**Kick-off: ducted camera drone for close work**

Estate agents, event crews and hobby pilots want to film indoors and near people, where open propellers aren't welcome. We will build them a small four-rotor camera drone with ducted propellers, flown through video goggles.

**Volume and cost.** 5,000 a year. Factory cost aim: 110 dollars without battery and action camera. Tooling is written off over two years.

**Size and mass.** At most 180 mm wide over everything, to pass between banisters and through car windows. At most 160 g without battery and action camera.

**What it carries**
- An action camera of up to 50 g. Its mount has two fingers 3 mm thick and an M5 cross-screw.
- The customer's four-cell pack: 14.8 V, 750 mAh, up to 28 mm wide and 100 g, with an XT30 plug.
- A bought pilot's camera, 14 mm wide with an M2 thread in each side. It tilts by hand from level to at least 45 degrees.

Customers already own 5.8 GHz analogue goggles and 2.4 GHz ExpressLRS transmitters.

**Flight.** With both loads aboard: at least 5 minutes' hover on 80% of the pack, and short bursts of thrust of at least four times the flying weight.

**Use and abuse**
- No blade can be touched from the side.
- It survives a 25 N knock on any corner.
- It flies in dry air up to 40 °C.
- Owners change propellers, motors and guards with hex keys, without soldering.
- Settings are changed over USB-C without dismantling the craft.

**Our shop.** We mould plastics and make small precision parts and circuit boards. We have no carbon-fibre sheet, and we can't mould polycarbonate thinner than 1 mm.

**Design reasoning**

**How big a rotor fits**

Flying weight sets everything. I aim at 138 g for the craft, and with pack and action camera that is 288 g. I size for 294 g, or 2.9 N, which leaves a little for growth. Each rotor then hovers at 0.72 N.

The width limit caps the rotor. A 63 mm (2.5-inch) propeller in a 66 mm throat gives 158 mm over the bumpers. A 3-inch one, with the same gaps, adds 13 mm to each throat and 13 mm to the rotor pitch. That makes 184 mm, which is too wide. A 2-inch one fits easily but pays in flight time. Ideal hover power is T^1.5/√(2ρA) = 0.72^1.5/√(2 × 1.2 × 0.00342) = 6.7 W a rotor, 27 W in all. At one third overall efficiency that is 81 W, or 5.5 A, so 0.6 Ah lasts 6.5 minutes. Power goes inversely with diameter, so 2-inch rotors would leave about 5.3 minutes, with no reserve for a tired pack. I take 2.5 inches.

The rotors stand on a 76.4 mm square, 54 mm from the centre. Neighbouring duct walls are then 7.6 mm apart, which lets the 6.3 mm capacitor dip between them. The controller, 38 mm square, is turned 45 degrees so that its edges face the motors at 19 mm, and the throats begin at 54 − 33 = 21 mm. Set square to the craft, a full corner would reach 26.9 mm and cover part of an inlet.

**Hanging the motors**

Motors can stand on struts inside the ducts, or hang from a plate above them. Struts put obstacles in the fast jet and make the guard carry the thrust, so a cracked duct would also tilt a motor. I hang the motors. One flat plate carries everything, the blades turn about 12 mm below its arms, and the duct frame is only guard and air guide.

Carbon would be the natural plate, but we can't get it. Aluminium is about half as heavy again as glass epoxy and stays bent after a crash. I use 2.5 mm unclad woven glass epoxy, drilled and routed on the board line. The narrowest inner arm is 5.5 mm wide, so its section modulus is 5.5 × 2.5²/6 = 5.7 mm³. Taken alone, with a 25 mm lever from its root to the motor, full thrust of 4 N gives 18 MPa. A 200 g stop of the 10.5 g motor and propeller is 21 N, which gives 92 MPa against about 250 MPa for glass epoxy on the bias. Phenolic sheet, at about 100 MPa, would be close to its limit. It serves for the 1 mm motor spacers, which are only clamped.

**Turning the rotors**

Direct drive needs no gearbox. I choose an outrunner with a 14 by 4 mm stator and 4,500 rpm per volt, which gives 2.1 mN m per ampere.

| | Needs | Motor gives |
|---|---|---|
| Hover, 3 A in the windings | 6 mN m | 15 rated |
| Full thrust, 4 N at 54,000 rpm, 13 A | 27 mN m | 30 peak |

We build it from our own parts. Base and bell are turned from 6061 aluminium, so that the bell's bore and spigot come true from one chucking. The base's bearing seats open at opposite ends and need two. Laminations are stamped from 0.2 mm steel, because twelve magnets at 54,000 rpm mean 5.4 kHz. The flux ring is turned from mild steel, and the shaft is turned, hardened and ground. Magnets, windings and the 2 × 5 × 2.5 mm bearings are bought. Thrust pushes the rotor towards the plate, so a collar on the shaft takes it into the bearing. The clip on the shaft's end only keeps the rotor from dropping out.

Propellers are bought too: their trailing edges are 0.3 mm, far under our 1 mm limit.

**One guard instead of four**

Four separate ducts would need joints and screws just where knocks land. The cost aim settles it: one mould of perhaps 20,000 dollars is 2 dollars a craft over 10,000 craft, and one piece means six screws and no alignment. The frame is moulded in nylon for toughness (PA6 in the model, with PA12 noted: to be settled before the mould is cut), with a degree of draft on most walls and brass inserts melted into its posts. The throat clears the blade tips by about 1.6 mm. Die-cut foam bumpers, 5 mm thick, stand out beyond the duct lips at the corners and sides. One shape serves both sides, so one die does.

The parts that get bent, squeezed or struck are moulded in TPU: nose mount, battery rails, antenna holder and light holder. The nose mount's cheeks grip the pilot's camera under two M2 screws, so it tilts by hand and stays. The rails stand 28.4 mm apart for the 28 mm pack, with bevelled crests to guide it in. A strap through them and a moulded rubber pad hold the pack.

**Boards, heat and wires**

Flight controller and four speed controllers share one board, hung on rubber grommets under the plate. The 400 mW video transmitter hangs lowest, over a vent in the belly, and four more slots face the rotors. The boards depend on that draught.

Three 22 AWG wires run under each arm to a keyed plug rated 9 A, 15 A peak. Camera, transmitter and light leads have a plug at each end. The receiver's plug has five ways and the transmitter's four, so they can't be swapped. The 18 AWG battery leads are tied to the plate, which takes the pull on their plug. Nothing is wired to the duct frame.

**Putting it together**

Stack screws, press nuts, rails and nose mount go on the plate first, then motors and receiver. The controller follows with its power lead, then the pad, the tail with antennas and light, and the transmitter. The duct frame closes over all of it from below. Bumpers, propellers and strap come last. For service, six screws release the frame. The rear two also free the tail, which stays on its leads.

**Check against the brief**

- Width: met, 158 mm over the bumpers against a limit of 180.
- Mass: not shown yet. The aim is 138 g; the glass-epoxy plate may bring it to about 144 g. Both are under 160 g, but the parts' masses have still to be added up; to be weighed.
- Action camera, pack and plug: met for fit, with 28.4 mm for the 28 mm pack. How far the soft lugs bend under 50 g at full thrust has to be worked out. The clevis gaps are 3.1 mm at the cross-screw for 3 mm fingers; draft narrows them to 2.9 mm at the foot, where the soft lugs give way.
- Pilot's camera: met, 0 to 50 degrees where 45 are asked.
- Goggles and transmitter: met by the bought 5.8 GHz video transmitter and 2.4 GHz ExpressLRS receiver.
- Hover: 6.5 minutes estimated; to be tested.
- Thrust: 16 N over 2.9 N is 5.5 times; to be tested. It draws 52 A through a 30 A plug, so the processor throttles back after two seconds.
- Blades: met from the side. They turn between 10.5 and 14.5 mm above the ground, and the duct walls reach from 9 mm or lower to at least 17.4 mm all round. Above and below, the ducts are open.
- 25 N knock: to be tested, after the duct wall's bending is worked out.
- 40 °C: to be tested. Under load without the rotors' draught the board would overheat, so I measure it on the first sample. A temperature cut-back isn't in the model yet and must be added.
- Service: met with hex keys for propellers. Motors unplug, and they and the guard come off with hex keys too, but their screws have thread lock patches, which hold reliably only once. Screws with a nylon patch, like the propellers', must replace them.
- USB-C: met with the pack off, but the strap covers part of the opening and must be undone and drawn out of one rail, whose window is too narrow to let it slide clear.
- Cost: not costed; every part must be priced against the 110 dollars before release. The single moulded frame, the routed plate, the shared bumper die and the stock propellers serve it.

Two more points are unsettled. The arms are softer than carbon ones: I estimate their first resonances near 200 Hz, below the hover's 383 Hz, so the throttle passes through them and the gyro filters must be set on a sample. The two tail screws clamp the soft antenna holder, so they rely on thread lock, which must be renewed whenever the frame has been off. A rigid sleeve round each screw, which the model lacks, must take that clamp.

design.py (build123d, millimetres) builds the pieces and their assembly, and ends with product, the parts list, where each made piece names the folder of its shop programs. Its other words: bodies: what moves as one, the first standing still; joins: how the copies of a body hold; joints: a tree, each at 0 in the pose drawn; holds_by: the pair that keeps a setting, or hand, or load; stops: copies that meet at the end of a range; cables: drawn only; order: each copy with the way it comes from, and how far; show: about six seconds of the product at work; yearly: how many are made in a year; spec: the ratings, loads, sizes and flows of such a product; drives: what moves each axis; tools: tool points with their payload; balances: it walks, flies, swims or balances; tolerances: datums, sizes and fits that matter, by piece. Part 1 of 2:

FILE: design.py
import math
from functools import cache

from build123d import *


# Layout: the nose points to -y, the belly lies on the floor
WHEELBASE = 108
ARM = round(WHEELBASE / 2 / math.sqrt(2), 1)
ROTORS = [(ARM, -ARM), (-ARM, -ARM), (-ARM, ARM), (ARM, ARM)]  # front left, front right, rear right, rear left
PLATE_TOP, PLATE_T = 29, 2.5
PLATE_Z = PLATE_TOP - PLATE_T
FRONT_POST, SIDE_POST, REAR_POST = (12.3, -63.5), (25, 0), (9, 61.4)
M2, M2_PITCH, M2_CLEAR = 2, 0.4, 2.2
DRAFT = 1
LEAN = math.tan(math.radians(DRAFT))
SHUT_OFF = 3.5  # the lean of edges beside which a mould's halves shut on each other
SHUT_LEAN = math.tan(math.radians(SHUT_OFF))

# Duct frame
THROAT_R, DUCT_R, WALL = 33, 34.4, 1.2
RIM_Z, WIDEST_Z, LIP_EDGE = 8.5, 9.6, 0.8
DUCT_STEP = 4
# One duct, from its outer side toward the nose or tail: angle, lower rim, crest height, crest radius, lip radius, lip height
DUCT_ROWS = [(0, 8.5, 18, 36.2, 38.2, 16.2), (20, 8.5, 18, 36.5, 39.8, 15.6), (45, 8.5, 18, 36.8, 41.5, 15.2), (70, 8.5, 18.2, 36.7, 39.8, 15.8),
             (90, 8.5, 18.7, 36.6, 38.5, 17), (110, 8.8, 20.2, 37, 38.4, 19), (126, 9, 22.6, 37, 38.2, 21.6), (134, 9, 23.4, 35.6, 36.6, 22.6),
             (144, 9, 22.6, 33.8, 34.1, 21.9), (160, 9, 18, 33.8, 34.2, 17.3), (172, 2, 17.5, 33.8, 34.2, 16.8), (186, 2, 17.5, 33.8, 34.2, 16.8),
             (202, 9, 17.5, 33.8, 34.2, 16.8), (226, 9, 18.5, 33.8, 34.2, 17.8), (244, 9, 25.5, 33.8, 34.1, 24.8), (252, 8.5, 25.5, 34.1, 34.6, 24.8),
             (262, 5, 20.8, 34.8, 35.6, 20), (272, 1, 19.2, 35, 35.8, 18.3), (282, 1, 18.2, 35, 35.8, 17.3), (294, 8.5, 17.5, 35.1, 35.9, 16.6),
             (312, 8.5, 17.4, 35.3, 36.2, 16.4), (336, 8.5, 17.7, 35.7, 37, 16.3)]
BURY_R = 33.7
DECK_Z, DECK_FRONT = 8.5, -34
PAN_H, PAN_CORNER, PAN_BOTTOM, PAN_TOP = 9, 2.5, (19, 16.6), (23, 20)  # half sizes along the axes and along the diagonals
PAN_SLOT_W, PAN_SLOT_Z, PAN_SLOT_OUT, PAN_SLOT_R = 12, 2.5, 19.2, 0.8
PAN_LIP_Z, PAN_LIP_LAND = 6.8, 0.6  # the wall over each slot ends in a land
VENT_D, VENT_LOBE, VENT_RECESS, VENT_RECESS_H = 13, (16.5, 7), (20, 12), 0.3
TROUGH_Z, TROUGH_HALF, TROUGH_END, TIE_SLOT, TIE_SLOT_Y = 4, 6.2, 49, (7.5, 2.6), 32
FRONT_RIB_Y, REAR_RIB_Y, RIB_Z = -45, 42.5, 2.4
TOWER_X = (22.1, 30.4)
BOSS_D, BOSS_H, INSERT_D, INSERT_L, POST_CORE_D = 5.8, 6.5, 3, 4, 2.4
WEB_T, WEB_RIB_X, WEB_RIB_Z, WAIST_X, WAIST_R, WAIST_HALF = 1.5, 46.3, 8.5, 59.8, 28, 13
INNER_WINDOW = [(32, -2.4, 0.8), (45, -2.4, 0.8), (45, 2.4, 0.8), (32, 2.4, 0.8)]
OUTER_WINDOW = [(47.6, -2.7, 1.5), (57.9, -5.2, 1), (57.9, 5.2, 1), (47.6, 2.7, 1.5)]
BRIDGE_LEAN = 0.03
FRONT_BRIDGE_Z, FRONT_BRIDGE_TOP, FRONT_BRIDGE_Y, FRONT_BAY = 11.5, 23.6, (-59, -64.9, -67.2), (9.2, -63.9)
REAR_BRIDGE_Y, REAR_BAY, REAR_BLOCK = (56.5, 67.3), 5.9, (11.4, 64.4)
WING_T, WING_X, WING_NOTCH_X, WING_TOP = 1, 12.3, 10.3, [(21.5, 19.2), (14.3, 22.6)]
HOLDER_T = 2.5
HOLDER_Z = PLATE_Z - HOLDER_T
POSTS = [(*FRONT_POST, PLATE_Z), (*SIDE_POST, PLATE_Z), (*REAR_POST, HOLDER_Z)]

# Bumper: the outer edge from the waist to the end at the tail
BUMPER_Z, BUMPER_T = 9.2, 5
BUMPER_EDGE = [(60.5, 0, 11), (78.6, 27.5, 32), (79, 47, 60), (72.6, 72.6, 17), (47, 79, 60), (29, 78.4, 15), (19.5, 70.5, 1.5)]

# Top plate: corners (x, y, radius) of the +x half
PAD_R, PAD_HOLE_D, MOTOR_PCD = 7.7, 4.6, 9
PAD_IN, PAD_OUT = ARM - PAD_R, ARM + PAD_R
PLATE_EDGE = [(7.4, -22.5, 1.3), (7.4, -36.3, 0.8), (13.3, -36.3, 2), (13.3, -58, 1.5), (8.8, -59, 2.2), (8.8, -67, 3.2), (14.6, -67, 3.2), (18.3, -56.3, 18),
              (31.2, -PAD_OUT, 9), (PAD_OUT, -PAD_OUT, PAD_R), (PAD_OUT, -PAD_IN, PAD_R), (34.7, -PAD_IN, 4), (21, -16.8, 8), (21, -8.8, 2.5), (28.2, -5.3, 2),
              (28.2, 5.3, 2), (21.4, 8.8, 2.5), (21.4, 17.2, 5), (34.7, PAD_IN, 4), (PAD_OUT, PAD_IN, PAD_R), (PAD_OUT, PAD_OUT, PAD_R), (34, PAD_OUT, 6),
              (27, 44.6, 8), (15, 55.5, 20), (10.6, 68.2, 1.2), (6.2, 68.2, 1.2), (5, 61.4, 2)]
FRONT_WINDOW = [(13.8, -17.7, 3), (13.8, -33.5, 3), (16.2, -36, 3), (16.2, -53.3, 1.5), (32.4, -39.7, 4.5), (30, -33.9, 4)]
REAR_WINDOW = [(12.6, 16.3, 5), (31.8, 35.3, 4.5), (21, 45.4, 20), (7.3, 51.6, 3), (4.8, 36, 35)]
PLATE_SLOT, PLATE_SLOT_AT = (4.2, 10.3), (4.3, 1.85)
USB_SLOT, USB_Y = (9.8, 4.2), 12.9
LEAD_SLOT, LEAD_SLOT_Y = (6, 12), 52
NOSE_SCREWS, RAIL_SCREWS = [(10, -22.2), (10, -33.4)], [(18.4, -5), (18.4, 11.5)]
PRESS_NUT_HOLE_D, PRESS_NUT_KNURL_D, PRESS_NUT_FLANGE = 2.9, 3, (4.2, 0.3)
PRESS_NUT_HOLE_BAND = [-0.05, 0.05]  # the knurl still bites in the largest hole
SPACER_R, SPACER_T, SPACER_HOLE_D = 6.7, 1, 5

# Motor, size 1404: heights from its mounting face toward the propeller
MOTOR_Z = PLATE_Z - SPACER_T
BASE_D, BASE_T, BASE_EDGE, SHOULDER_D, TUBE_D, LEAD_IN = 12.6, 2.6, 0.3, 6.8, 6.4, 0.2
SCALLOP_D, SCALLOP_AT = 8, 8.4  # between the four lobes of the base
BEARING_BORE, BEARING_D, BEARING_W, BEARING_RING_D, BEARING_STOP_D = 2, 5, 2.5, 2.9, 4.2
STATOR_D, STATOR_Z, SHEET_T, SHEETS, TEETH = 14, 3.8, 0.2, 20, 9
YOKE_D, TOOTH_W, SHOE_T, SLOT_GAP = 8.2, 1.7, 0.7, 1.2
SHEET_PITCH, COAT_T, COAT_BORE = SHEET_T + 0.005, 0.12, 7.1  # a sheet with its bonding varnish, and the epoxy on the stack
FLAT_AT, FLAT_TURN = 3, 45  # a flat in the bore lines up the sheets, and turns the leads to a scallop
TUBE_TOP = STATOR_Z + SHEETS * SHEET_PITCH
COIL_R, COIL_W, COIL_OVER = (4.25, 5.85), (2.95, 3.95), (0.7, 0.95)
MAGNETS, MAGNET_R, MAGNET_W, MAGNET_Z, MAGNET_L = 12, 7.2, 3.1, 3.85, 4
BELL_D, RING_BORE, RING_Z, RING_TOP, RING_EDGE = 18, 16.4, 3.4, 9.2, 0.2
BELL_RIM, BELL_WEB, BELL_TOP = 9.6, 10.3, 10.8
BELL_CROWN = [(BELL_D, BELL_RIM), (16, BELL_WEB), (9.4, BELL_WEB), (8.4, BELL_TOP)]
SPIGOT_BORE, SPIGOT_Z, RING_PRESS, BELL_ROOF, BELL_HUB_D = 14.6, 7.15, 0.05, 9.3, 7.8
COLLAR_T, PUTTY_ARC, PUTTY_T = 0.5, 40, 0.7
BELL_HUB_Z, COMB_Z = TUBE_TOP + COLLAR_T, MAGNET_Z + MAGNET_L
BELL_WINDOWS, WINDOW_R, WINDOW_W, WINDOW_ARC = 4, 5.6, 2.5, 36
BOND_GAP, BEARING_SEAT = 0.02, BEARING_D - 0.01
SHAFT_END, SHAFT_TIP, SHAFT_TIP_D, SHAFT_PLAY, SHAFT_PRESS, SHAFT_EDGE, SHAFT_TAPER = -2.2, 13.8, 1.5, 0.02, 0.024, 0.2, 0.3
JOURNAL_D, BELL_SEAT_D = BEARING_BORE - 0.008, BEARING_BORE + SHAFT_PRESS  # the shaft slides in its inner rings, and is H7/u6 in the bell
SHIM_D, SHIM_T, CLIP_GROOVE_D, CLIP_D, CLIP_T = 3, 0.3, 1.5, 4, 0.4
CLIP_GROOVE_W = 0.5  # 0.05 over the standard, for the narrowest grooving tool
END_PLAY = 0.05  # from the shaft's collar to its groove the sizes add up to 0.1 either way, which the choice of shim takes out
CLIP_Z = -SHIM_T - END_PLAY - CLIP_T

# Propeller, 63 mm; its hub has the T-mount: a 1.5 mm bore and two M2 screws 5 mm apart
HUB_D, HUB_H, HUB_CHAMFER, PROP_SCREW_PITCH, BLADES, ROOT_FILLET, CAMBER = 9.6, 4.6, 0.3, 5, 3, 1, 0.04
# One blade: radius, trailing edge, leading edge, height of the trailing edge, rise, thickness, thickness of the trailing edge
BLADE_ROWS = [(2, -2.6, 2.2, 1.6, 1.1, 2.3, 1.3), (5.5, -2.4, 4.2, 1.3, 1.9, 2, 0.9), (9, -2.4, 7, 0.8, 2.9, 1.7, 0.55), (13, -2.2, 8.8, 0.6, 3.3, 1.4, 0.35),
              (19, -2.2, 8.4, 0.8, 2.9, 1.15, 0.3), (25, -2.8, 6.6, 1.2, 2.1, 1, 0.3), (31.2, -4, 4, 1.5, 1.5, 0.8, 0.3)]
PROP_Z = MOTOR_Z - BELL_TOP - HUB_H
ROTOR_ANGLES = [32, 60, 48, -3]

# Nose mount and camera
PIVOT_Y, PIVOT_Z, TILT, TILT_MOST = -52, 30.5, 22, 50
CAMERA_W, CAMERA_BACK, CAMERA_FRONT, LENS_D, LENS_NECK_D, LENS_FROM, LENS_TO = 14, 8.5, 3, 9.2, 8, 5, 9
LENS_GROOVES, LENS_GROOVE = (3.5, 4.1, 4.7), 0.25
HEADER_OUT, PIVOT_DEPTH = 0.7, 3.5
FLANGE_T = 2.5
HOOD_HALF, HOOD_BACK, HOOD_TOP, HOOD_LOW, HOOD_WALL = 9.4, -37, 39.3, PLATE_Z - FLANGE_T, 1.6
HOOD_SIDE = [(HOOD_BACK + 0.2, HOOD_LOW), (HOOD_BACK - 0.05, 37, 1), (-41.5, HOOD_TOP, 2), (-54.5, HOOD_TOP, 5), (-61.6, 31.5, 5), (-62.3, HOOD_LOW)]
HOOD_FRONT = [(HOOD_HALF + 10.5 * LEAN, PIVOT_Z - 10.5), (HOOD_HALF - 5.7 * LEAN, PIVOT_Z + 5.7, 2), (6.8, HOOD_TOP + 0.4)]
HOOD_PLAN = [(8, -63), (HOOD_HALF + 0.6, -53.5), (HOOD_HALF + 0.6, -30)]
FLANGE = [(HOOD_HALF - 0.5, -41.5), (10.6, -38.2, 3), (13, -37.6, 0.8), (13, -19.4, 1.5), (5.5, -19.4, 1), (5.5, -22.7, 0.5)]
LUG_Y, LUG_Z, LUG_R, LUG_T, LUG_GAP, LUG_HALF, LUG_HOLE_D = -29.5, 37.5, 6.7, 3, 3.1, 7.2, 5.2  # GoPro three-prong mount; its M5 x 20 screw and nut are supplied loose
NOSE_BORES = [(PIVOT_Y, PIVOT_Z, M2_CLEAR), (LUG_Y, LUG_Z, LUG_HOLE_D)]

# Battery rails, strap and pad
RAIL_X, RAIL_Y, RAIL_BASE, RAIL_H, RAIL_WALL = (14.2, 21.6), (-9, 18.2), 2.2, 8.3, 2.2
RAIL_LEAD_IN = (1.2, 2.4)  # the crests guide a pack of up to 28 wide on to its pad
STRAP_WINDOW, STRAP_BAND = (0, 13.6, 5.2), (7, 0.25)
STRAP_Y, STRAP_W, STRAP_T, RING_WIRE, RING_BARS = 6.8, 12.5, 1.2, 1.4, [(-27, 33.1), (-27, 40.2)]
STRAP_SIDE = [(-27, 32.5), (-15.2, 32.5, 2), (-11.8, PLATE_TOP, 3.2), (11.8, PLATE_TOP, 3.2), (15.2, 32.5, 2), (29.6, 32.5, 5.5), (29.6, 41.4), (31, 41.4, 0.4), (31, 42.6, 0.4),
              (19, 43.8, 30), (3, 40.6, 35), (-18, 45, 14), (-27.5, 42), (-26.5, 38.5), (-18, 42.3, 11), (3, 38.2, 37), (19, 41.4, 25), (28.4, 40.6, 3),
              (28.4, 33.7, 3), (14.7, 33.7, 3.2), (11.3, PLATE_TOP + STRAP_T, 2), (-11.3, PLATE_TOP + STRAP_T, 2), (-14.7, 33.7, 3.2), (-27, 33.7)]
GRIP_T, GRIP_PITCH, GRIP_GROOVE = 1.5, 2.2, (0.6, 0.3)
GRIP_EDGE = [(5.6, 22.5, 1), (8.2, 25.5, 1), (5, 34, 22), (5.2, 45.6, 1)]

# Tail: antenna holder, antennas and light
HOLDER_EDGE = [(11.6, 58.2, 2), (12.2, 65, 3), (10.6, 69, 0.8)]
HOLDER_BLOCK, HOLDER_BEVEL = (4.6, 62, 69.5, 30.5), (2, 1.8)
EAR_X, EAR_T, EAR_SLIT = 9.5, 2.3, 1
EAR_SIDE = [(67, HOLDER_Z), (76.7, HOLDER_Z), (76.5, 28, 1.2), (72, 28, 2), (68.6, PLATE_Z), (67, PLATE_Z)]
DIPOLE_Y, DIPOLE_Z, DIPOLE_L, DIPOLE_D, DIPOLE_HUB = 73.8, 25.8, 56, 1.6, (13, 4)
DIPOLE_SEAT_D = 1.4  # the ears grip the rod
MAST_AT, MAST_RISE, MAST_D, MAST_FOOT, MAST_NECK, CAP_FROM, CAP_TO, CAP_D = (0, 66, 27.5), 48, 2, -7, 9.5, 12, 23.5, 10.5
MAST_SEAT_D, FERRULE_D, FERRULE_L = 1.8, 2.5, 1.2  # the seat grips the mast, whose ferrule catches under it
MAST_SLIT, MAST_SINK_D = 1, 2.6  # the coaxial lead is laid in through the slit, so that its plug needn't pass the seat
LED_BOARD, LED_Z, LED_RIM, LED_SUNK, LED_LEG, LED_TONGUE = (22, 7, 1), 14.3, 1.1, 0.8, 1.3, 5.9
LED_HALF, TENON_L, TENON_H, TENON_PRESS = REAR_BAY - 0.1, 3, 1.5, 0.08
LED_LIP = (8, 0.5)  # length and reach of the two lips over the board

# Controller stack, turned 45 degrees; its u and v edges face the motors
STACK_PITCH, STACK_TURN = 26, 45
BOARD_W, BOARD_CORNER, BOARD_T, BOARD_HOLE_D, BOARD_TOP = 38, 7.4, 1.6, 3, 22.5
BOARD_Z = BOARD_TOP - BOARD_T
BOARD_TAB, BATTERY_PAD, BATTERY_PAD_W, LEAD_HOLE_D = (7, 26), (4, 23.4), 3.2, 2  # at the rear corner, in the craft's x and y
LEG_AT, LEG_D, LEG_HOLE_D = (1.25, 24.8), 0.6, 0.8  # the capacitor's
PHASE_PITCH, PHASE_WIRE_D = 2, 1.3  # 22 AWG
MOTOR_SOCKET, MOTOR_PLUG, MOTOR_SEAT, MOTOR_KEY = (5, 8.4, 3.2), (6.5, 7.2, 2.2), 3.6, 0.8
USB_SHELL, USB_MOUTH, USB_TONGUE, USB_H = (8.9, 3.2), (8.34, 2.56), (6.7, 0.7), 6.2  # USB Type-C receptacle
SIGNAL_PITCH, SIGNAL_SOCKET, SIGNAL_PLUG, SIGNAL_SEAT = 1, (2.9, 4.2), (1.7, 3.6), 1.4  # JST SH
PLUG_KEY, PLUG_GRIP, WAYS = (1.2, 0.6), 0.04, {"Receiver": 5, "Camera": 3, "Video": 4, "Light": 3}  # the receiver's fifth way is empty, and keys its plug
SOCKETS = {"Receiver": (8.25, -8.25, -45), "Camera": (-7.9, -7.9, 45), "Video": (-7.9, 7.9, -45), "Light": (0, 0, 0)}  # under the board: u, v and turn
GROMMET_D, GROMMET_UNDER, NUT_AF, NUT_H = 4.5, 1.5, 4, 1.6
VIDEO_W, VIDEO_Z, VIDEO_T, STANDOFF_D = 31, 11.8, 1, 3.6
VIDEO_SHIELD, COAX_AT, COAX_D = (19, 15, 2.6), (12, 6), 1.1
COAX_SOCKET, COAX_PLUG, COAX_CRIMP = (1.8, 1.25), (2.4, 0.4, 2.5), (1.4, 3, 1.2)  # U.FL, 2.5 high when mated
RECEIVER, RECEIVER_Y = (10.5, 11, 2.8), 29.8

# Leads
TAPE_W, TAPE_SPAN, TAPE_T, TAPE_AT = 6, 5, 0.2, 36
SIGNAL_WIRE_D, TIE_BAND, TIE_HEAD, TIE_Z = 0.6, (1.8, 0.7), (2.6, 3.2, 2.8), 16.3
LEAD_D, PIN_PITCH = 2.3, 5  # XT30: pins 5 mm apart
LEAD_RUN_X, LEAD_RUN_Z, LEAD_RISE, LEAD_BEND = LEAD_D / 2 + 0.1, BOARD_Z - LEAD_D / 2, (35, 39.5), 4  # beside the capacitor, then up to the spine
LEAD_TIE_AT = (LEAD_RUN_X + (LEAD_D + TIE_BAND[1]) / 2, 43.3)  # under the battery's pad
PLUG_AT, PLUG_WAY, PLUG_SIZE, SLEEVE = (7, 66, 49.3), (0.1, 0.96, 0.26), (10.2, 5.2, 10.2), (3.3, 7)
PLUG_COLLAR, PLUG_RIBS, PLUG_RIB, PLUG_RIB_PITCH = (0.6, 2.6), 3, (0.25, 3, 0.45), 0.9
CAPACITOR_D, CAPACITOR_L, CAPACITOR_Y, WRAP_Y, WRAP_W = 6.3, 11, 27, 30.5, 4
CAPACITOR_Z = LEAD_RUN_Z - math.sqrt((CAPACITOR_D + LEAD_D) ** 2 / 4 - BATTERY_PAD[0] ** 2)  # it lies against both leads
BUTTON_D, BUTTON_H = 3.5, 1.1


def both(points):
    """Each point and its twin on the other side of the craft."""
    return [(s * x, *rest) for x, *rest in points for s in (1, -1)]


def whole(half):
    """The corners of a symmetric outline from those of its +x half."""
    return half + [(-x, *rest) for x, *rest in half[::-1] if x]


def rounded(corners):
    """A face through corners (x, y, radius)."""
    arcs = []
    for a, b, c in zip(corners[-1:] + corners[:-1], corners, corners[1:] + corners[:1]):
        p, r = Vector(b[:2]), b[2] if len(b) > 2 else 0
        u, v = (Vector(a[:2]) - p).normalized(), (Vector(c[:2]) - p).normalized()
        half = math.acos(u.dot(v)) / 2
        arcs.append((p + u * (r / math.tan(half)), p + (u + v).normalized() * (r / math.sin(half) - r), p + v * (r / math.tan(half))))
    edges = []
    for arc, after in zip(arcs, arcs[1:] + arcs[:1]):
        if (arc[0] - arc[2]).length > 1e-6:
            edges.append(Edge.make_three_point_arc(*arc))
        if (after[0] - arc[2]).length > 1e-6:
            edges.append(Edge.make_line(arc[2], after[0]))
    face = Face(Wire(edges))
    return face if face.normal_at().Z > 0 else -face


def duct_row(angle):
    """The duct's sizes at an angle, on curves through its rows that never overshoot them."""
    rows = [(a + turn, *rest) for turn in (-360, 0, 360) for a, *rest in DUCT_ROWS]
    k = max(i for i, row in enumerate(rows) if row[0] <= angle % 360)
    span = rows[k + 1][0] - rows[k][0]
    t, sizes = (angle % 360 - rows[k][0]) / span, []
    for c in range(1, 6):
        rates = [(rows[i + 1][c] - rows[i][c]) / (rows[i + 1][0] - rows[i][0]) for i in (k - 1, k, k + 1)]
        p, q = [2 * a * b / (a + b) if a * b > 0 else 0 for a, b in zip(rates, rates[1:])]
        sizes.append((1 + 2 * t) * (1 - t) ** 2 * rows[k][c] + t * t * (3 - 2 * t) * rows[k + 1][c] + t * (1 - t) * span * ((1 - t) * p - t * q))
    return sizes


def duct_section(rim, crest, crest_r, lip_r, lip):
    """The wall with its bell mouth, as runs of (radius, height)."""
    flare = min((crest_r - THROAT_R) * 1.4, 5.5)
    throat = lambda z: (THROAT_R + (z - RIM_Z) * LEAN, z)
    (r0, z0), top, under = throat(crest - flare), lip + LIP_EDGE / 2, lip - LIP_EDGE / 2
    mouth = [(crest_r - (crest_r - r0) * math.cos(t), z0 + flare * math.sin(t)) for t in (k * math.pi / 8 for k in range(5))]
    roll = [(crest_r, crest), (crest_r + (lip_r - crest_r) * 0.55, crest - (crest - top) * 0.28), (lip_r, top)]
    neck = (DUCT_R + max(-1.2, min(1, (lip_r - DUCT_R) * 5)) * (under - 1.5 - WIDEST_Z) * LEAN, under - 1.5)
    return [[throat(rim), mouth[0]], mouth, roll, [roll[-1], (lip_r, under)],
            [(lip_r, under), (neck[0] + (lip_r - neck[0]) * 0.3, under - 0.5), neck], [neck, (DUCT_R, WIDEST_Z)],
            [(DUCT_R, WIDEST_Z), (DUCT_R - (WIDEST_Z - rim) * LEAN, rim)], [(DUCT_R - (WIDEST_Z - rim) * LEAN, rim), throat(rim)]]


def duct_loft(section):
    """A closed loft round the rear left rotor, through section(*row)."""
    wires = []
    for angle in range(220, 580, DUCT_STEP):
        c, s = math.cos(math.radians(angle)), math.sin(math.radians(angle))
        runs = [[Vector(ARM + r * c, ARM + r * s, z) for r, z in run] for run in section(*duct_row(angle))]
        wires.append(Wire([Edge.make_spline(run, parameters=list(range(len(run)))) if len(run) > 2 else Edge.make_line(*run) for run in runs]))
    return Solid.make_loft(wires + wires[:1])


def duct_cones(radius, z0, z1, lean):
    """A cone on each rotor's axis, of that radius at z0."""
    return [Solid.make_cone(radius, radius + (z1 - z0) * lean, z1 - z0, Plane((x, y, z0))) for x, y in ROTORS]


def pan(inset=0.0, top=PAN_H):
    """The eight-sided belly, or what lies an inset inside it."""
    with BuildPart() as belly:
        for k, (low, high) in enumerate(2 * list(zip(PAN_BOTTOM, PAN_TOP))):
            with BuildSketch(Plane.XZ.rotated((0, 0, 45 * k))):
                add(rounded(whole([(low + (high - low) * z / PAN_H - inset * 1.1, z) for z in (inset, top)])))
            extrude(amount=2 * high, both=True, mode=Mode.INTERSECT if k else Mode.ADD)
        fillet(belly.edges().group_by(Axis.Z)[1], PAN_CORNER - inset)
    return belly.part


def pan_slots(lip):
    """The four cooling slots in the belly's slanted sides, each less a lip with these corners (radius, height)."""
    with BuildPart() as slot:
        with Locations((PAN_SLOT_OUT, 0, PAN_SLOT_Z)):
            Box(6, PAN_SLOT_W, PAN_H, align=(Align.MAX, Align.CENTER, Align.MIN))
        fillet(slot.edges(), PAN_SLOT_R)
        with BuildSketch(Plane.XZ):
            add(rounded(lip))
        extrude(amount=PAN_SLOT_W, both=True, mode=Mode.SUBTRACT)
    return [Rot(0, 0, a) * slot.part for a in (45, 135, 225, 315)]


def between_ducts(corners, z0, z1, taper=0.0, slant=0.0):
    """A drafted block whose flanks end inside the ducts' walls."""
    face = Pos(0, 0, z0) * rounded(corners)
    block = Solid.extrude_taper(face, (0, 0, z1 - z0), taper) if taper else Solid.extrude(face, (0, slant * (z1 - z0), z1 - z0))
    return block.cut(*duct_cones(BURY_R, z0 - 1, z1 + 1, LEAN if z1 > PLATE_Z - 1 else -LEAN / 2))


def strip(x0, x1, y0, y1):
    return [(x0, y0), (x1, y0), (x1, y1), (x0, y1)]


def trough_room(inset):
    """The room in the trough behind the belly."""
    block = Solid.extrude_taper(Pos(0, 0, TROUGH_Z + inset) * rounded(strip(inset - TROUGH_HALF, TROUGH_HALF - inset, 16, TROUGH_END - inset)), (0, 0, 6), -DRAFT)
    return block.cut(*duct_cones(BURY_R + inset, TROUGH_Z, TROUGH_Z + 8, -LEAN))


def side_web():
    """The deck between two ducts with its rib and the wall of the waist."""
    stations = [TOWER_X[1] - 0.6, 33, 36, 40, 45, 51, 58, 66]
    crest = [(x, duct_row(360 - math.degrees(math.acos((x - ARM) / 35)))[1] - 0.35) for x in stations]
    with BuildPart() as web:
        with BuildSketch(Plane.XZ):
            with BuildLine():
                Spline(crest)
                Polyline(crest[0], (crest[0][0], crest[1][1] - WEB_T), *[(x, z - WEB_T) for x, z in crest[1:]], crest[-1])
            make_face()
        extrude(amount=WAIST_HALF, both=True)
        with Locations((WAIST_X + WAIST_R, 0)):
            Cylinder(WAIST_R - 0.6, 60, mode=Mode.SUBTRACT)
        add(duct_cones(34.7, 10, PLATE_Z, -LEAN), mode=Mode.SUBTRACT)
        add(between_ducts(strip(WEB_RIB_X - 0.5, WEB_RIB_X + 0.5, -9, 9), WEB_RIB_Z, 17, taper=-DRAFT))
        with BuildPart():
            with BuildSketch(Plane.XZ.shift_origin((WAIST_X + WAIST_R, 0, 0))):
                Polygon((-WAIST_R - WALL, RIM_Z + 0.3), (-WAIST_R, RIM_Z + 0.3), (-WAIST_R + 8 * LEAN, 16.3), (-WAIST_R - WALL - 8 * LEAN, 16.3), align=None)
            revolve(axis=Axis((WAIST_X + WAIST_R, 0, 0), (0, 0, 1)))
            add(between_ducts(strip(50, 70, -WAIST_HALF - 2, WAIST_HALF + 2), RIM_Z - 1, 18), mode=Mode.INTERSECT)
    return web.part


def tower_room():
    """The core of a side tower, open below, round the boss for its insert."""
    (x0, x1), (x, y) = TOWER_X, SIDE_POST
    with BuildPart() as room:
        with BuildSketch(Plane.XY.offset(DECK_Z - 0.5)):
            add(rounded(strip(x0 + WALL + 0.2, x1 - WALL - 0.1, -9, 9)))
        extrude(amount=PLATE_Z - WALL - DECK_Z + 0.5, taper=DRAFT / 2)
        add(duct_cones(DUCT_R + 0.3, DECK_Z - 1, PLATE_Z, LEAN), mode=Mode.SUBTRACT)
        with BuildSketch(Plane.XY.offset(PLATE_Z - BOSS_H)):
            with Locations((x - BOSS_D / 2, y)):
                SlotCenterToCenter(BOSS_D, BOSS_D - 0.4)
        extrude(amount=BOSS_H, taper=-DRAFT, mode=Mode.SUBTRACT)
    return room.part


def side_openings():
    """The two windows of a web, and the seats of three inserts, which are cored from below."""
    with BuildPart() as openings:
        with BuildSketch(Plane.XY.offset(14.5)):
            add([rounded(INNER_WINDOW), rounded(OUTER_WINDOW)])
        extrude(amount=10)
        for x, y, top in POSTS:
            with Locations((x, y, top)):
                Cylinder(INSERT_D / 2, INSERT_L, align=(Align.CENTER, Align.CENTER, Align.MAX))
                with Locations((0, 0, -INSERT_L)):
                    deep = BOSS_H - INSERT_L + 0.5 if y == 0 else top - INSERT_L - DECK_Z + 0.2
                    Cone(POST_CORE_D / 2 + deep * LEAN / 2, POST_CORE_D / 2, deep, align=(Align.CENTER, Align.CENTER, Align.MAX))
    return openings.part


def rear_wing():
    """The wall that carries the rear bridge's edge on to a duct."""
    back, ((end, _), (_, top)) = REAR_BRIDGE_Y[1], WING_TOP
    lean = (top - DECK_Z) * LEAN
    with BuildPart() as wing:
        with BuildSketch(Plane.XZ):
            add(rounded([(WING_X, DECK_Z), (end, DECK_Z), *WING_TOP, (WING_X + (top - DECK_Z) * SHUT_LEAN, top)]))
        extrude(amount=-back - 1)
        with BuildSketch(Plane.YZ):
            add(rounded([(back - WING_T, DECK_Z), (back, DECK_Z), (back + lean * 0.6, top), (back - WING_T - lean * 0.6, top)]))
        extrude(amount=end, mode=Mode.INTERSECT)
        add(duct_cones(BURY_R + 0.15, DECK_Z - 1, PLATE_Z, LEAN / 2), mode=Mode.SUBTRACT)
    return wing.part


@cache
def make_duct_frame():
    duct = duct_loft(duct_section)
    (x0, x1), (fy0, fy1, fy2), (ry0, ry1) = TOWER_X, FRONT_BRIDGE_Y, REAR_BRIDGE_Y
    pair = lambda shape: [shape, shape.mirror(Plane.YZ)]
    with BuildPart() as frame:
        # Belly pan, deck, and the trough under the capacitor
        add(pan())
        fillet(frame.faces().sort_by(Axis.Z)[0].edges(), 1.2)
        add(between_ducts(strip(0.4 - x1, x1 - 0.4, DECK_FRONT, 30), DECK_Z, DECK_Z + WALL))
        add(between_ducts(strip(-TROUGH_HALF, TROUGH_HALF, 18, TROUGH_END), TROUGH_Z, DECK_Z + WALL, taper=-DRAFT))
        lip = strip(PAN_SLOT_OUT - PAN_LIP_LAND, PAN_SLOT_OUT + 1, PAN_LIP_Z, 2 * PAN_H)
        add([pan(WALL, PAN_H + 1), trough_room(WALL), *pan_slots(lip)], mode=Mode.SUBTRACT)
        with BuildSketch():
            Circle(VENT_D / 2)
            RectangleRounded(VENT_LOBE[1], VENT_LOBE[0], 2.5)
            with Locations((0, TIE_SLOT_Y)):
                SlotOverall(*TIE_SLOT, rotation=90)
        extrude(amount=TROUGH_Z + 2, mode=Mode.SUBTRACT)
        with BuildSketch():
            RectangleRounded(*VENT_RECESS, 5)
        extrude(amount=VENT_RECESS_H, mode=Mode.SUBTRACT)
        # Ribs between the skids
        add(between_ducts(strip(-9, 9, FRONT_RIB_Y - 0.55, FRONT_RIB_Y + 0.55), RIB_Z, DECK_Z + WALL, taper=-DRAFT))
        add(between_ducts(strip(-9, 9, REAR_RIB_Y - 0.55, REAR_RIB_Y + 0.55), RIB_Z, TROUGH_Z + 0.5, taper=-DRAFT))
        # Side towers and webs
        with BuildSketch(Plane.XZ) as side:
            Polygon((x0, DECK_Z + 0.3), (x1 - 0.3, DECK_Z + 0.3), (x1, 21.7), (x1 - 0.1, PLATE_Z), (x0 + 0.3, PLATE_Z), align=None)
        tower = extrude(amount=11, both=True, mode=Mode.PRIVATE).cut(*duct_cones(BURY_R, DECK_Z, PLATE_TOP, LEAN / 2))
        add([*pair(tower), *pair(side_web())])
        # Front bridge and its posts
        add(between_ducts(whole([(20, fy0), (20, fy2), (13, fy2), (7.5, fy1, 10)]), FRONT_BRIDGE_Z, FRONT_BRIDGE_TOP, slant=-BRIDGE_LEAN))
        with BuildSketch(Plane.XY.offset(FRONT_BRIDGE_Z + WALL)):
            add(rounded([(x, y, 1) for x, y in strip(-FRONT_BAY[0], FRONT_BAY[0], FRONT_BAY[1], fy0 + 3)]))
        extrude(amount=15, taper=-DRAFT, mode=Mode.SUBTRACT)
        with BuildSketch(Plane.XY.offset(FRONT_BRIDGE_TOP - 1)):
            with Locations(both([FRONT_POST])):
                Circle(BOSS_D / 2 - 0.3)
        extrude(amount=PLATE_Z - FRONT_BRIDGE_TOP + 1, taper=DRAFT)
        # Rear bridge and its posts
        notch = [(WING_NOTCH_X, REAR_BLOCK[1]), (WING_NOTCH_X, ry1 - WING_T), (WING_X + 0.5, ry1 - WING_T), (WING_X + 0.5, ry1)]
        add([between_ducts(whole([(REAR_BLOCK[0], ry0), REAR_BLOCK, *notch]), DECK_Z, DECK_Z + WALL), *pair(rear_wing())])
        lean, out = (HOLDER_Z - DECK_Z) * LEAN, (HOLDER_Z - DECK_Z) * SHUT_LEAN
        foot = Pos(0, 0, DECK_Z + 0.3) * rounded(strip(REAR_BAY, REAR_BLOCK[0] - 0.1, ry0 + 0.2, REAR_BLOCK[1]))
        head = Pos(0, 0, HOLDER_Z) * rounded(strip(REAR_BAY + lean, REAR_BLOCK[0] - 0.1 + out, ry0 + 0.2 + lean, REAR_BLOCK[1] - lean))
        add(pair(Solid.make_loft([foot.outer_wire(), head.outer_wire()]).cut(*duct_cones(BURY_R + 0.1, DECK_Z, PLATE_Z, LEAN / 2))))
        # The four ducts
        add([*pair(duct), *pair(duct.mirror(Plane.XZ))])
        add([*pair(tower_room()), *pair(side_openings())], mode=Mode.SUBTRACT)
    return frame.part


def bumper_face():
    with BuildSketch() as face:
        edge = BUMPER_EDGE + [(24, 62)]
        add(rounded([(x, -y, *r) for x, y, *r in edge[:0:-1]] + edge + [(52, 0)]))
        with Locations([(ARM, ARM), (ARM, -ARM)]):
            Circle(DUCT_R + 0.1, mode=Mode.SUBTRACT)
        add(rounded(strip(0, 70, -WAIST_HALF - 2, WAIST_HALF + 2)) - Pos(WAIST_X + WAIST_R, 0) * Face(Wire.make_circle(WAIST_R - 0.1)), mode=Mode.SUBTRACT)
    return face.sketch


def make_bumper():
    with BuildPart() as bumper:
        extrude(bumper_face(), amount=BUMPER_T, dir=(0, 0, 1))
    return bumper.part


def cross(pitch_circle):
    return [(pitch_circle / 2 * math.cos(k * math.pi / 2), pitch_circle / 2 * math.sin(k * math.pi / 2)) for k in range(4)]


MOTOR_SCREWS = [(x + dx, y + dy) for x, y in ROTORS for dx, dy in cross(MOTOR_PCD)]
STACK_SCREWS = cross(STACK_PITCH * math.sqrt(2))


def make_top_plate():
    with BuildPart() as plate:
        with BuildSketch():
            add(rounded(whole(PLATE_EDGE)))
            for s in (1, -1):
                for window in (FRONT_WINDOW, REAR_WINDOW):
                    add(rounded([(s * x, y, r) for x, y, r in window]), mode=Mode.SUBTRACT)
            with Locations(both([PLATE_SLOT_AT])):
                RectangleRounded(*PLATE_SLOT, 1.7, mode=Mode.SUBTRACT)
            with Locations((0, USB_Y)):
                RectangleRounded(*USB_SLOT, 1.3, mode=Mode.SUBTRACT)
            with Locations((0, LEAD_SLOT_Y)):
                RectangleRounded(*LEAD_SLOT, 2, mode=Mode.SUBTRACT)
        extrude(amount=PLATE_T)
        for places, d in ((MOTOR_SCREWS + STACK_SCREWS + both([FRONT_POST, SIDE_POST, REAR_POST, LEAD_TIE_AT]), M2_CLEAR), (ROTORS, PAD_HOLE_D),
                          (both(NOSE_SCREWS + RAIL_SCREWS), PRESS_NUT_HOLE_D)):
            with Locations(places):
                Hole(d / 2)
    return plate.part


def make_motor_spacer():
    with BuildPart() as spacer:
        with BuildSketch():
            Circle(SPACER_R)
        extrude(amount=SPACER_T)
        Hole(SPACER_HOLE_D / 2)
        with Locations(cross(MOTOR_PCD)):
            Hole(M2_CLEAR / 2)
    return spacer.part


def turned(profile):
    """A body of revolution about z through (diameter, z)."""
    with BuildPart() as body:
        with BuildSketch(Plane.XZ):
            add(rounded([(d / 2, z, *r) for d, z, *r in profile]))
        revolve(axis=Axis.Z)
    return body.part


def sleeve(bore, d, z0, z1):
    return turned([(bore, z0), (d, z0), (d, z1), (bore, z1)])


def make_motor_base():
    seat, mouth = TUBE_D - 2 * BOND_GAP, BEARING_SEAT + 2 * LEAD_IN
    with BuildPart() as base:
        add(turned([(mouth, 0), (BASE_D - 2 * BASE_EDGE, 0), (BASE_D, BASE_EDGE), (BASE_D, BASE_T), (SHOULDER_D, BASE_T), (SHOULDER_D, STATOR_Z),
                    (seat, STATOR_Z), (seat, TUBE_TOP - LEAD_IN), (seat - 2 * LEAD_IN, TUBE_TOP), (mouth, TUBE_TOP),
                    (BEARING_SEAT, TUBE_TOP - LEAD_IN), (BEARING_SEAT, TUBE_TOP - BEARING_W), (BEARING_STOP_D, TUBE_TOP - BEARING_W),
                    (BEARING_STOP_D, BEARING_W), (BEARING_SEAT, BEARING_W), (BEARING_SEAT, LEAD_IN)]))
        with Locations(cross(MOTOR_PCD)):
            Hole(M2 / 2)
        with PolarLocations(SCALLOP_AT, 4, start_angle=45):
            Hole(SCALLOP_D / 2)
        with BuildSketch(Plane.XY.offset(STATOR_Z)):
            with PolarLocations(FLAT_AT - BOND_GAP, 1, start_angle=FLAT_TURN):
                Rectangle(1, TUBE_D, align=(Align.MIN, Align.CENTER))
        extrude(amount=TUBE_TOP, mode=Mode.SUBTRACT)
    return base.part


def stator_bore():
    with BuildSketch() as bore:
        Circle(TUBE_D / 2)
        with Locations((FLAT_AT, 0)):
            Rectangle(1, TUBE_D, align=(Align.MIN, Align.CENTER), mode=Mode.SUBTRACT)
    return bore.sketch


def lamination_face(coat=0.0):
    """Yoke, teeth and shoes, with that much coat in their slots."""
    with BuildSketch() as face:
        Circle(STATOR_D / 2)
        Circle(STATOR_D / 2 - SHOE_T - coat, mode=Mode.SUBTRACT)
        with PolarLocations(STATOR_D / 2, TEETH, start_angle=180 / TEETH):
            Rectangle(3, SLOT_GAP - 2 * coat, mode=Mode.SUBTRACT)
        with PolarLocations((YOKE_D + STATOR_D - SHOE_T) / 4 - 0.1, TEETH):
            Rectangle((STATOR_D - YOKE_D - SHOE_T) / 2 + 0.2, TOOTH_W + 2 * coat)
        Circle(YOKE_D / 2 + coat)
        add(stator_bore(), mode=Mode.SUBTRACT)
    return face.sketch


def make_lamination():
    with BuildPart() as sheet:
        extrude(lamination_face(), amount=SHEET_T, dir=(0, 0, 1))
    return sheet.part


def make_stator_coat():
    """Epoxy over the slots and both ends of the bonded stack; its bore, seat and pole faces stay bare."""
    with BuildPart() as coat:
        extrude(Pos(0, 0, STATOR_Z - COAT_T) * lamination_face(COAT_T), amount=TUBE_TOP - STATOR_Z + 2 * COAT_T, dir=(0, 0, 1))
        extrude(Pos(0, 0, STATOR_Z) * lamination_face(), amount=TUBE_TOP - STATOR_Z, dir=(0, 0, 1), mode=Mode.SUBTRACT)
        Hole(COAT_BORE / 2)
    return coat.part


def make_winding():
    """Nine coils of enamelled wire on the coated teeth, with their cross-overs on the side of the base."""
    middle, stack = (STATOR_Z + TUBE_TOP) / 2, TUBE_TOP - STATOR_Z
    with BuildPart() as coil:
        for r, wide, over in zip(COIL_R, COIL_W, COIL_OVER):
            with BuildSketch(Plane.YZ.offset(r)):
                with Locations((0, middle)):
                    RectangleRounded(wide, stack + 2 * over, over + 0.4)
        loft()
        with Locations((STATOR_D / 2, 0, middle)):
            Box(STATOR_D, TOOTH_W + 2 * COAT_T, stack + 2 * COAT_T, mode=Mode.SUBTRACT)
    with BuildPart() as winding:
        with PolarLocations(0, TEETH):
            add(coil.part)
        add(sleeve(SHOULDER_D + 0.6, 2 * COIL_R[0] + 0.5, STATOR_Z - 0.6, STATOR_Z - 0.15))
    return winding.part


def make_magnet():
    with BuildPart() as magnet:
        with BuildSketch(Plane.XY.offset(MAGNET_Z)):
            Circle(RING_BORE / 2 - BOND_GAP)
            Circle(MAGNET_R, mode=Mode.SUBTRACT)
            Rectangle(BELL_D, MAGNET_W, align=(Align.MIN, Align.CENTER), mode=Mode.INTERSECT)
        extrude(amount=MAGNET_L)
    return magnet.part


def make_balance_putty():
    """On the ends of the magnets, as much and where the balancing machine asks."""
    with BuildPart() as putty:
        with BuildSketch(Plane.XZ):
            add(rounded([(RING_BORE / 2, RING_Z), (RING_BORE / 2, MAGNET_Z), (RING_BORE / 2 - PUTTY_T, MAGNET_Z), (RING_BORE / 2 - PUTTY_T, RING_Z, 0.3)]))
        revolve(axis=Axis.Z, revolution_arc=PUTTY_ARC)
    return putty.part


def make_flux_ring():
    with BuildPart() as ring:
        add(turned([(RING_BORE, RING_Z), (BELL_D - 2 * RING_EDGE, RING_Z), (BELL_D, RING_Z + RING_EDGE), (BELL_D, RING_TOP),
                    (RING_BORE + 2 * LEAD_IN, RING_TOP), (RING_BORE, RING_TOP - LEAD_IN)]))
    return ring.part

def make_bell():
    """Its spigot is pressed into the flux ring; the comb at the spigot's end spaces the magnets and stops them."""
    bore, spigot = BEARING_BORE, RING_BORE + RING_PRESS
    with BuildPart() as bell:
        add(turned([(bore, BELL_HUB_Z + LEAD_IN), (bore + 2 * LEAD_IN, BELL_HUB_Z), (BELL_HUB_D, BELL_HUB_Z), (BELL_HUB_D, BELL_ROOF), (SPIGOT_BORE, BELL_ROOF),
                    (SPIGOT_BORE, SPIGOT_Z), (spigot - 2 * LEAD_IN, SPIGOT_Z), (spigot, SPIGOT_Z + LEAD_IN), (spigot, RING_TOP), (BELL_D, RING_TOP), *BELL_CROWN, (bore, BELL_TOP)]))
        with BuildSketch(Plane.XY.offset(COMB_Z)):
            with PolarLocations(RING_BORE / 2, MAGNETS):
                Rectangle(3, MAGNET_W + 2 * BOND_GAP)
        extrude(amount=SPIGOT_Z - COMB_Z, mode=Mode.SUBTRACT)
        with BuildSketch():
            for k in range(BELL_WINDOWS):
                SlotArc(Edge.make_circle(WINDOW_R, start_angle=-WINDOW_ARC / 2, end_angle=WINDOW_ARC / 2).rotate(Axis.Z, (k + 0.5) * 360 / BELL_WINDOWS), WINDOW_W)
        extrude(amount=BELL_TOP, mode=Mode.SUBTRACT)
        with Locations(both([(PROP_SCREW_PITCH / 2, 0, BELL_TOP)])):
            Hole(M2 / 2)
    return bell.part


def make_shaft():
    """Its collar stops in the bell and bears on the inner ring; the groove takes a DIN 6799 clip of size 1.5; the pilot centres a propeller with a 1.5 mm bore."""
    d, tip, edge = JOURNAL_D, SHAFT_TIP_D - SHAFT_PLAY, SHAFT_EDGE
    with BuildPart() as shaft:
        add(turned([(0, SHAFT_END), (d - 2 * edge, SHAFT_END), (d, SHAFT_END + edge), (d, CLIP_Z), (CLIP_GROOVE_D, CLIP_Z), (CLIP_GROOVE_D, CLIP_Z + CLIP_GROOVE_W),
                    (d, CLIP_Z + CLIP_GROOVE_W), (d, TUBE_TOP), (BEARING_RING_D, TUBE_TOP), (BEARING_RING_D, BELL_HUB_Z), (BELL_SEAT_D, BELL_HUB_Z),
                    (BELL_SEAT_D, BELL_TOP - SHAFT_TAPER), (tip, BELL_TOP), (tip, SHAFT_TIP - edge), (tip - 2 * edge, SHAFT_TIP), (0, SHAFT_TIP)]))
    return shaft.part


def make_bearing_outer():
    """The outer ring with its shields."""
    return turned([(BEARING_RING_D + 0.1, 0.15), (BEARING_STOP_D, 0.15), (BEARING_STOP_D, 0), (BEARING_D, 0), (BEARING_D, BEARING_W), (BEARING_STOP_D, BEARING_W),
                   (BEARING_STOP_D, BEARING_W - 0.15), (BEARING_RING_D + 0.1, BEARING_W - 0.15)])


def make_bearing_inner():
    return sleeve(BEARING_BORE, BEARING_RING_D, 0, BEARING_W)


def make_shim():
    return sleeve(BEARING_BORE + 0.05, SHIM_D, 0, SHIM_T)


def make_clip():
    with BuildPart() as clip:
        with BuildSketch():
            Circle(CLIP_D / 2)
            Circle(CLIP_GROOVE_D / 2, mode=Mode.SUBTRACT)
            Polygon((0, -0.62), (0.6, -0.62), (CLIP_D, -1.6), (CLIP_D, 1.6), (0.6, 0.62), (0, 0.62), align=None, mode=Mode.SUBTRACT)
        extrude(amount=CLIP_T)
    return clip.part


def mean_line(x, trailing, leading, low, rise, t):
    """A point of a blade's mean line, from t = 0 at its leading to 1 at its trailing edge."""
    return Vector(x, leading + (trailing - leading) * t, low + rise * (1 - t) + 4 * CAMBER * (leading - trailing) * t * (1 - t))


def aerofoil(*row):
    """A section with a round nose, thickest at a quarter of its chord, that thins to a rounded tail."""
    *line, thick, tail = row
    end, points, spread = 1 - tail / 2 / (line[2] - line[1]), [], [0, 0.02, 0.08, 0.16, 0.25, 0.33, 0.4, 0.455, 0.5]
    for turn in (k * math.pi / 8 for k in range(-8, 9)):
        half = (thick - 0.55 * tail) / 2.6 * math.sin(turn) * (1 + math.cos(turn)) + tail / 2 * math.sin(turn / 2)
        points.append(mean_line(*line, end * (1 - math.cos(turn)) / 2) + Vector(0, 0, half))
    skin = Edge.make_spline(points, parameters=spread + [1 - s for s in spread[-2::-1]])
    return Wire([skin, Edge.make_spline([points[-1], points[0]], tangents=[(skin % t) * tail * 1.8 for t in (1, 0)], parameters=[0, 1], scale=False)])


@cache
def make_propeller_ccw():
    """Turns anticlockwise seen from above, and blows downward. At 54,000 rpm its roots bear under 40 MPa, and the polycarbonate yields at 62."""
    with BuildPart() as propeller:
        with Locations((0, 0, HUB_H / 2)):
            Cylinder(HUB_D / 2, HUB_H + 4 * ROOT_FILLET, rotation=(0, 0, 70))
        with PolarLocations(0, BLADES):
            add(Solid.make_loft([aerofoil(*row) for row in BLADE_ROWS]))
        fillet(propeller.faces().filter_by(GeomType.CYLINDER).edges().filter_by(GeomType.BSPLINE), ROOT_FILLET)
        for z, way in ((0, 1), (HUB_H, -1)):
            ledge, beyond = z + way * (HUB_CHAMFER + 0.05), z - way * 3
            add(turned([(0, z), (HUB_D - 2 * HUB_CHAMFER, z), (HUB_D + 0.1, ledge), (HUB_D + 2, ledge), (HUB_D + 2, beyond), (0, beyond)]), mode=Mode.SUBTRACT)
        Hole(SHAFT_TIP_D / 2)
        with Locations(both([(PROP_SCREW_PITCH / 2, 0)])):
            Hole(M2_CLEAR / 2)
    return propeller.part


def make_propeller_cw():
    return mirror(make_propeller_ccw(), Plane.XZ)


def nose_body():
    """The hood, the three lugs of the clevis, and the flange that lies under the plate."""
    foot, top = PLATE_Z - 1, LUG_Z + LUG_R
    with BuildPart() as body:
        with BuildSketch(Plane.YZ):
            add(rounded(HOOD_SIDE))
        extrude(amount=HOOD_HALF + 1, both=True)
        with BuildSketch(Plane.XZ):
            add(rounded(whole(HOOD_FRONT)))
        extrude(amount=70, mode=Mode.INTERSECT)
        with BuildSketch(Plane.XY.offset(HOOD_LOW - 1)):
            add(rounded(whole(HOOD_PLAN)))
        extrude(amount=20, taper=DRAFT, mode=Mode.INTERSECT)
        with BuildSketch(Plane.XY.offset(HOOD_LOW)):
            add(rounded(whole(FLANGE)))
        extrude(amount=FLANGE_T)
        with BuildPart():
            with BuildSketch(Plane.YZ):
                add(rounded([(HOOD_BACK - 1, foot), (LUG_Y + LUG_R + 0.15, foot), (LUG_Y + LUG_R - 0.1, top, LUG_R - 0.1), (LUG_Y - LUG_R + 0.1, top, LUG_R - 0.1),
                             (LUG_Y - LUG_R - 0.05, 36), (HOOD_BACK - 1, 36)]))
            extrude(amount=LUG_HALF + 1, both=True)
            with BuildSketch(Plane.XZ):
                lean, inner, outer = LEAN * 0.6, LUG_T / 2, LUG_T / 2 + LUG_GAP
                low, high = (PLATE_TOP - LUG_Z) * lean, (top + 1 - LUG_Z) * lean
                add(rounded(whole([(LUG_HALF - low, foot - 1), (LUG_HALF - high, top + 1), (outer + high, top + 1), (outer + low, PLATE_TOP),
                                   (inner - low, PLATE_TOP), (inner - high, top + 1)])))
            extrude(amount=70, mode=Mode.INTERSECT)
    return body.part


def make_nose_mount():
    half, roof, back, lens = CAMERA_W / 2, PIVOT_Z + CAMERA_W / 2, HOOD_BACK - HOOD_WALL, LENS_D / 2 + 0.2
    sight = Plane((0, PIVOT_Y, PIVOT_Z), x_dir=(1, 0, 0), z_dir=(0, -math.cos(math.radians(TILT_MOST)), math.sin(math.radians(TILT_MOST))))
    with BuildPart() as mount:
        add(nose_body())
        # Room for the camera, open below, and the arch that stops its lens
        with BuildPart(mode=Mode.SUBTRACT):
            with BuildSketch(Plane.YZ):
                add(rounded([(back + 0.2, 20), (back - 0.1, roof - 2), (back - 3.4, roof), (PIVOT_Y - CAMERA_FRONT + 0.2, roof),
                             (PIVOT_Y - half - 0.3, PIVOT_Z + 0.8), (PIVOT_Y - half - 0.6, 20)]))
            extrude(amount=half + 1, both=True)
            with BuildSketch(Plane.XZ):
                add(rounded(whole([(half + 7 * LEAN, PIVOT_Z - 14), (half - 7 * LEAN, PIVOT_Z + 14)])))
            extrude(amount=70, mode=Mode.INTERSECT)
        with BuildSketch(sight.offset(-8)):
            add(rounded(whole([(lens + 0.7, -16), (lens, LENS_D / 2, lens)])))
        extrude(amount=24, mode=Mode.SUBTRACT)
        for y, z, d in NOSE_BORES:
            with BuildSketch(Plane.YZ):
                with Locations((y, z)):
                    Circle(d / 2)
            extrude(amount=HOOD_HALF + 1, both=True, mode=Mode.SUBTRACT)
        with Locations(both(NOSE_SCREWS)):
            Hole(M2_CLEAR / 2)
    return mount.part


CAMERA_PORT = Plane((0, CAMERA_BACK + HEADER_OUT - SIGNAL_SOCKET[1], (SIGNAL_SOCKET[0] - CAMERA_W) / 2), x_dir=(1, 0, 0), z_dir=(0, 1, 0)).location


def make_camera():
    """Nano camera, 14 mm wide with a brass M2 thread in each side; it looks along -y."""
    half = CAMERA_W / 2
    with BuildPart() as camera:
        with BuildSketch(Plane.YZ):
            Circle(half)
            add(rounded([(0, -half), (CAMERA_BACK, -half, 0.5), (CAMERA_BACK, half, 0.5), (0, half)]))
            add(rounded(strip(-half - 1, -CAMERA_FRONT, -half, half)), mode=Mode.SUBTRACT)
        extrude(amount=half, both=True)
        grooves = [(LENS_NECK_D - 2 * (LENS_GROOVE - abs(w)), y + w) for y in LENS_GROOVES for w in (-LENS_GROOVE, 0, LENS_GROOVE)]
        add(Rot(90, 0, 0) * turned([(0, 0), (LENS_NECK_D, 0), *grooves, (LENS_NECK_D, LENS_FROM), (LENS_D, LENS_FROM), (LENS_D, LENS_TO, 0.3), (LENS_D - 1.4, LENS_TO),
                                    (LENS_D - 2, LENS_TO - 0.6), (0, LENS_TO - 0.6)]))
        with Locations(CAMERA_PORT):
            Box((WAYS["Camera"] + 2) * SIGNAL_PITCH, *SIGNAL_SOCKET, align=(Align.CENTER, Align.CENTER, Align.MIN), mode=Mode.SUBTRACT)
        for s in (1, -1):
            with BuildSketch(Plane.YZ.offset(s * half)):
                Circle(M2 / 2)
            extrude(amount=-s * PIVOT_DEPTH, mode=Mode.SUBTRACT)
    return camera.part


def make_lens():
    with BuildPart() as lens:
        with BuildSketch(Plane.XY):
            with BuildLine():
                Polyline((0, -LENS_TO), (0, 0.6 - LENS_TO), (3, 0.6 - LENS_TO))
                TangentArc((0, -LENS_TO), (3, 0.6 - LENS_TO), tangent=(1, 0))
            make_face()
        revolve(axis=Axis.Y)
    return lens.part


def rail_body():
    """A shoulder for the battery, with a gusset at each end."""
    (x0, x1), (y0, y1), (w0, w1, _), (across, down) = RAIL_X, RAIL_Y, STRAP_WINDOW, RAIL_LEAD_IN
    with BuildPart() as rail:
        with BuildSketch():
            add(rounded([(x0, y0, 0.6), (x1, y0, 3), (x1, y1, 3), (x0, y1, 0.6)]))
        extrude(amount=RAIL_H + 1, taper=DRAFT)
        with BuildSketch(Plane.XZ):
            add(rounded([(x0 - 1, -1), (x1 + 1, -1), (x1 + 1, RAIL_BASE - 0.4), (x0 + RAIL_WALL + 0.4, RAIL_H, 0.8), (x0 + across, RAIL_H),
                         (x0 - 1, RAIL_H - down * (1 + 1 / across))]))
        extrude(amount=30, both=True, mode=Mode.INTERSECT)
        with BuildSketch(Plane.YZ):
            add(rounded([(y0 - 1, -1), (y1 + 1, -1), (y1 + 1, 3.5), (w1 + 1.3, RAIL_H + 0.3, 1.5), (w0 - 2.2, RAIL_H + 0.3, 1.5), (y0 - 1, RAIL_BASE + 0.2)]))
        extrude(amount=30, mode=Mode.INTERSECT)
        for pocket in (strip(x0 + RAIL_WALL, x1 + 1, w0, w1), [(x0 + RAIL_WALL, y0 - 1), (x1 + 1, y0 - 1), (x1 + 1, w0 - 2), (x0 + RAIL_WALL, w0 - 2, 1.5)]):
            with BuildSketch(Plane.XY.offset(RAIL_BASE)):
                add(rounded(pocket))
            extrude(amount=RAIL_H, taper=-DRAFT, mode=Mode.SUBTRACT)
    return rail.part


def strap_window(reach=0.0):
    """The window for the strap, with the room behind it to that reach."""
    w0, w1, top = STRAP_WINDOW
    with BuildPart() as window:
        with BuildSketch(Plane.YZ.offset(RAIL_X[0] - reach)):
            add(rounded(strip(w0, w1, RAIL_BASE, top)))
        extrude(amount=reach + RAIL_WALL)
    return window.part


@cache
def make_rail_left():
    with BuildPart() as rail:
        add(rail_body())
        add(strap_window(), mode=Mode.SUBTRACT)
        with Locations(RAIL_SCREWS):
            Hole(M2_CLEAR / 2)
        with BuildSketch():  # room for the head of a stack screw
            with Locations(STACK_SCREWS[0]):
                Circle(BUTTON_D / 2 + 0.25)
        extrude(amount=BUTTON_H + 0.1, mode=Mode.SUBTRACT)
    return rail.part


def make_rail_right():
    return mirror(make_rail_left(), Plane.YZ)


def make_strap():
    """Threaded through both rails, sewn round one bar of its ring, and closed over the other; a band is sewn along its face."""
    with BuildPart() as strap:
        for wide, lift in ((STRAP_W, 0), STRAP_BAND):
            with BuildSketch(Plane.XZ.offset(-STRAP_Y)):
                add(Pos(0, lift) * rounded(STRAP_SIDE))
                with Locations(RING_BARS):
                    Circle(RING_WIRE / 2 + STRAP_T)
                    Circle(RING_WIRE / 2, mode=Mode.SUBTRACT)
            extrude(amount=wide / 2, both=True)
    return strap.part


def make_strap_ring():
    (xa, za), (xb, zb) = RING_BARS
    gap = math.dist(*RING_BARS)
    plane = Plane(((xa + xb) / 2, STRAP_Y, (za + zb) / 2), x_dir=(0, 1, 0), z_dir=(zb - za, 0, xa - xb))
    path = (plane * rounded([(x, y, 2) for x, y in strip(-STRAP_W / 2 - 2, STRAP_W / 2 + 2, -gap / 2, gap / 2)])).outer_wire()
    with BuildPart() as ring:
        with BuildSketch(Plane(path @ 0, z_dir=path % 0)):
            Circle(RING_WIRE / 2)
        sweep(path=path)
    return ring.part


def pad_body():
    wide, deep = GRIP_GROOVE
    with BuildPart() as pad:
        with BuildSketch():
            add(rounded(whole(GRIP_EDGE)))
        extrude(amount=GRIP_T)
        for turn in (45, -45):
            with BuildSketch(Plane((0, 34, GRIP_T)).rotated((0, 0, turn))):
                with GridLocations(GRIP_PITCH, 0, 13, 1):
                    Rectangle(wide, 40)
            extrude(amount=-deep, mode=Mode.SUBTRACT)
    return pad.part


def make_battery_pad():
    (x, y), (wide, thick) = LEAD_TIE_AT, TIE_BAND
    with BuildPart() as pad:
        add(pad_body())
        with BuildSketch():  # room for the leads' tie
            with Locations((0, y)):
                RectangleRounded(2 * (x + thick), wide + 0.4, 0.5)
        extrude(amount=thick, mode=Mode.SUBTRACT)
    return pad.part


MAST = Plane(MAST_AT, x_dir=(1, 0, 0), z_dir=(0, math.cos(math.radians(MAST_RISE)), math.sin(math.radians(MAST_RISE))))
MAST_MOUTH = MAST.to_local_coords(Vector(0, HOLDER_BLOCK[2], HOLDER_BLOCK[3] - HOLDER_BEVEL[1])).Z


def holder_body():
    """A plate on the rear posts, with a block for the mast and two ears for the receiver's antenna."""
    (half, y0, y1, top), (short, low) = HOLDER_BLOCK, HOLDER_BEVEL
    with BuildPart() as holder:
        with BuildSketch(Plane.XY.offset(HOLDER_Z)):
            add(rounded(whole(HOLDER_EDGE)))
        extrude(amount=HOLDER_T)
        for profile, x, wide in (([(y0, HOLDER_Z), (y1 + (top - low - HOLDER_Z) * SHUT_LEAN, HOLDER_Z), (y1, top - low), (y1 - short, top), (y0 + 2, top, 2), (y0 + 0.1, PLATE_TOP - 1)], 0, 2 * half),
                                 (EAR_SIDE, EAR_X, EAR_T), (EAR_SIDE, -EAR_X, EAR_T)):
            with BuildPart():
                with BuildSketch(Plane.YZ):
                    add(rounded(profile))
                extrude(amount=15, both=True)
                with BuildSketch(Plane.XY.offset(HOLDER_Z)):
                    add(rounded(strip(x - wide / 2, x + wide / 2, 55, 80)))
                extrude(amount=8, taper=DRAFT, mode=Mode.INTERSECT)
        with BuildSketch(Plane.YZ):
            with Locations((DIPOLE_Y, DIPOLE_Z)):
                Circle(DIPOLE_SEAT_D / 2)
                Rectangle(EAR_SLIT, 4, align=(Align.CENTER, Align.MIN))
        extrude(amount=15, both=True, mode=Mode.SUBTRACT)
    return holder.part


def tenons(less=0.0):
    """Where the light's holder stands in the antenna holder."""
    with BuildSketch() as seats:
        with Locations(both([(LED_HALF - LED_LEG / 2, REAR_BRIDGE_Y[1] - TENON_L / 2)])):
            Rectangle(LED_LEG - less, TENON_L - less)
    return Pos(0, 0, HOLDER_Z) * seats.sketch
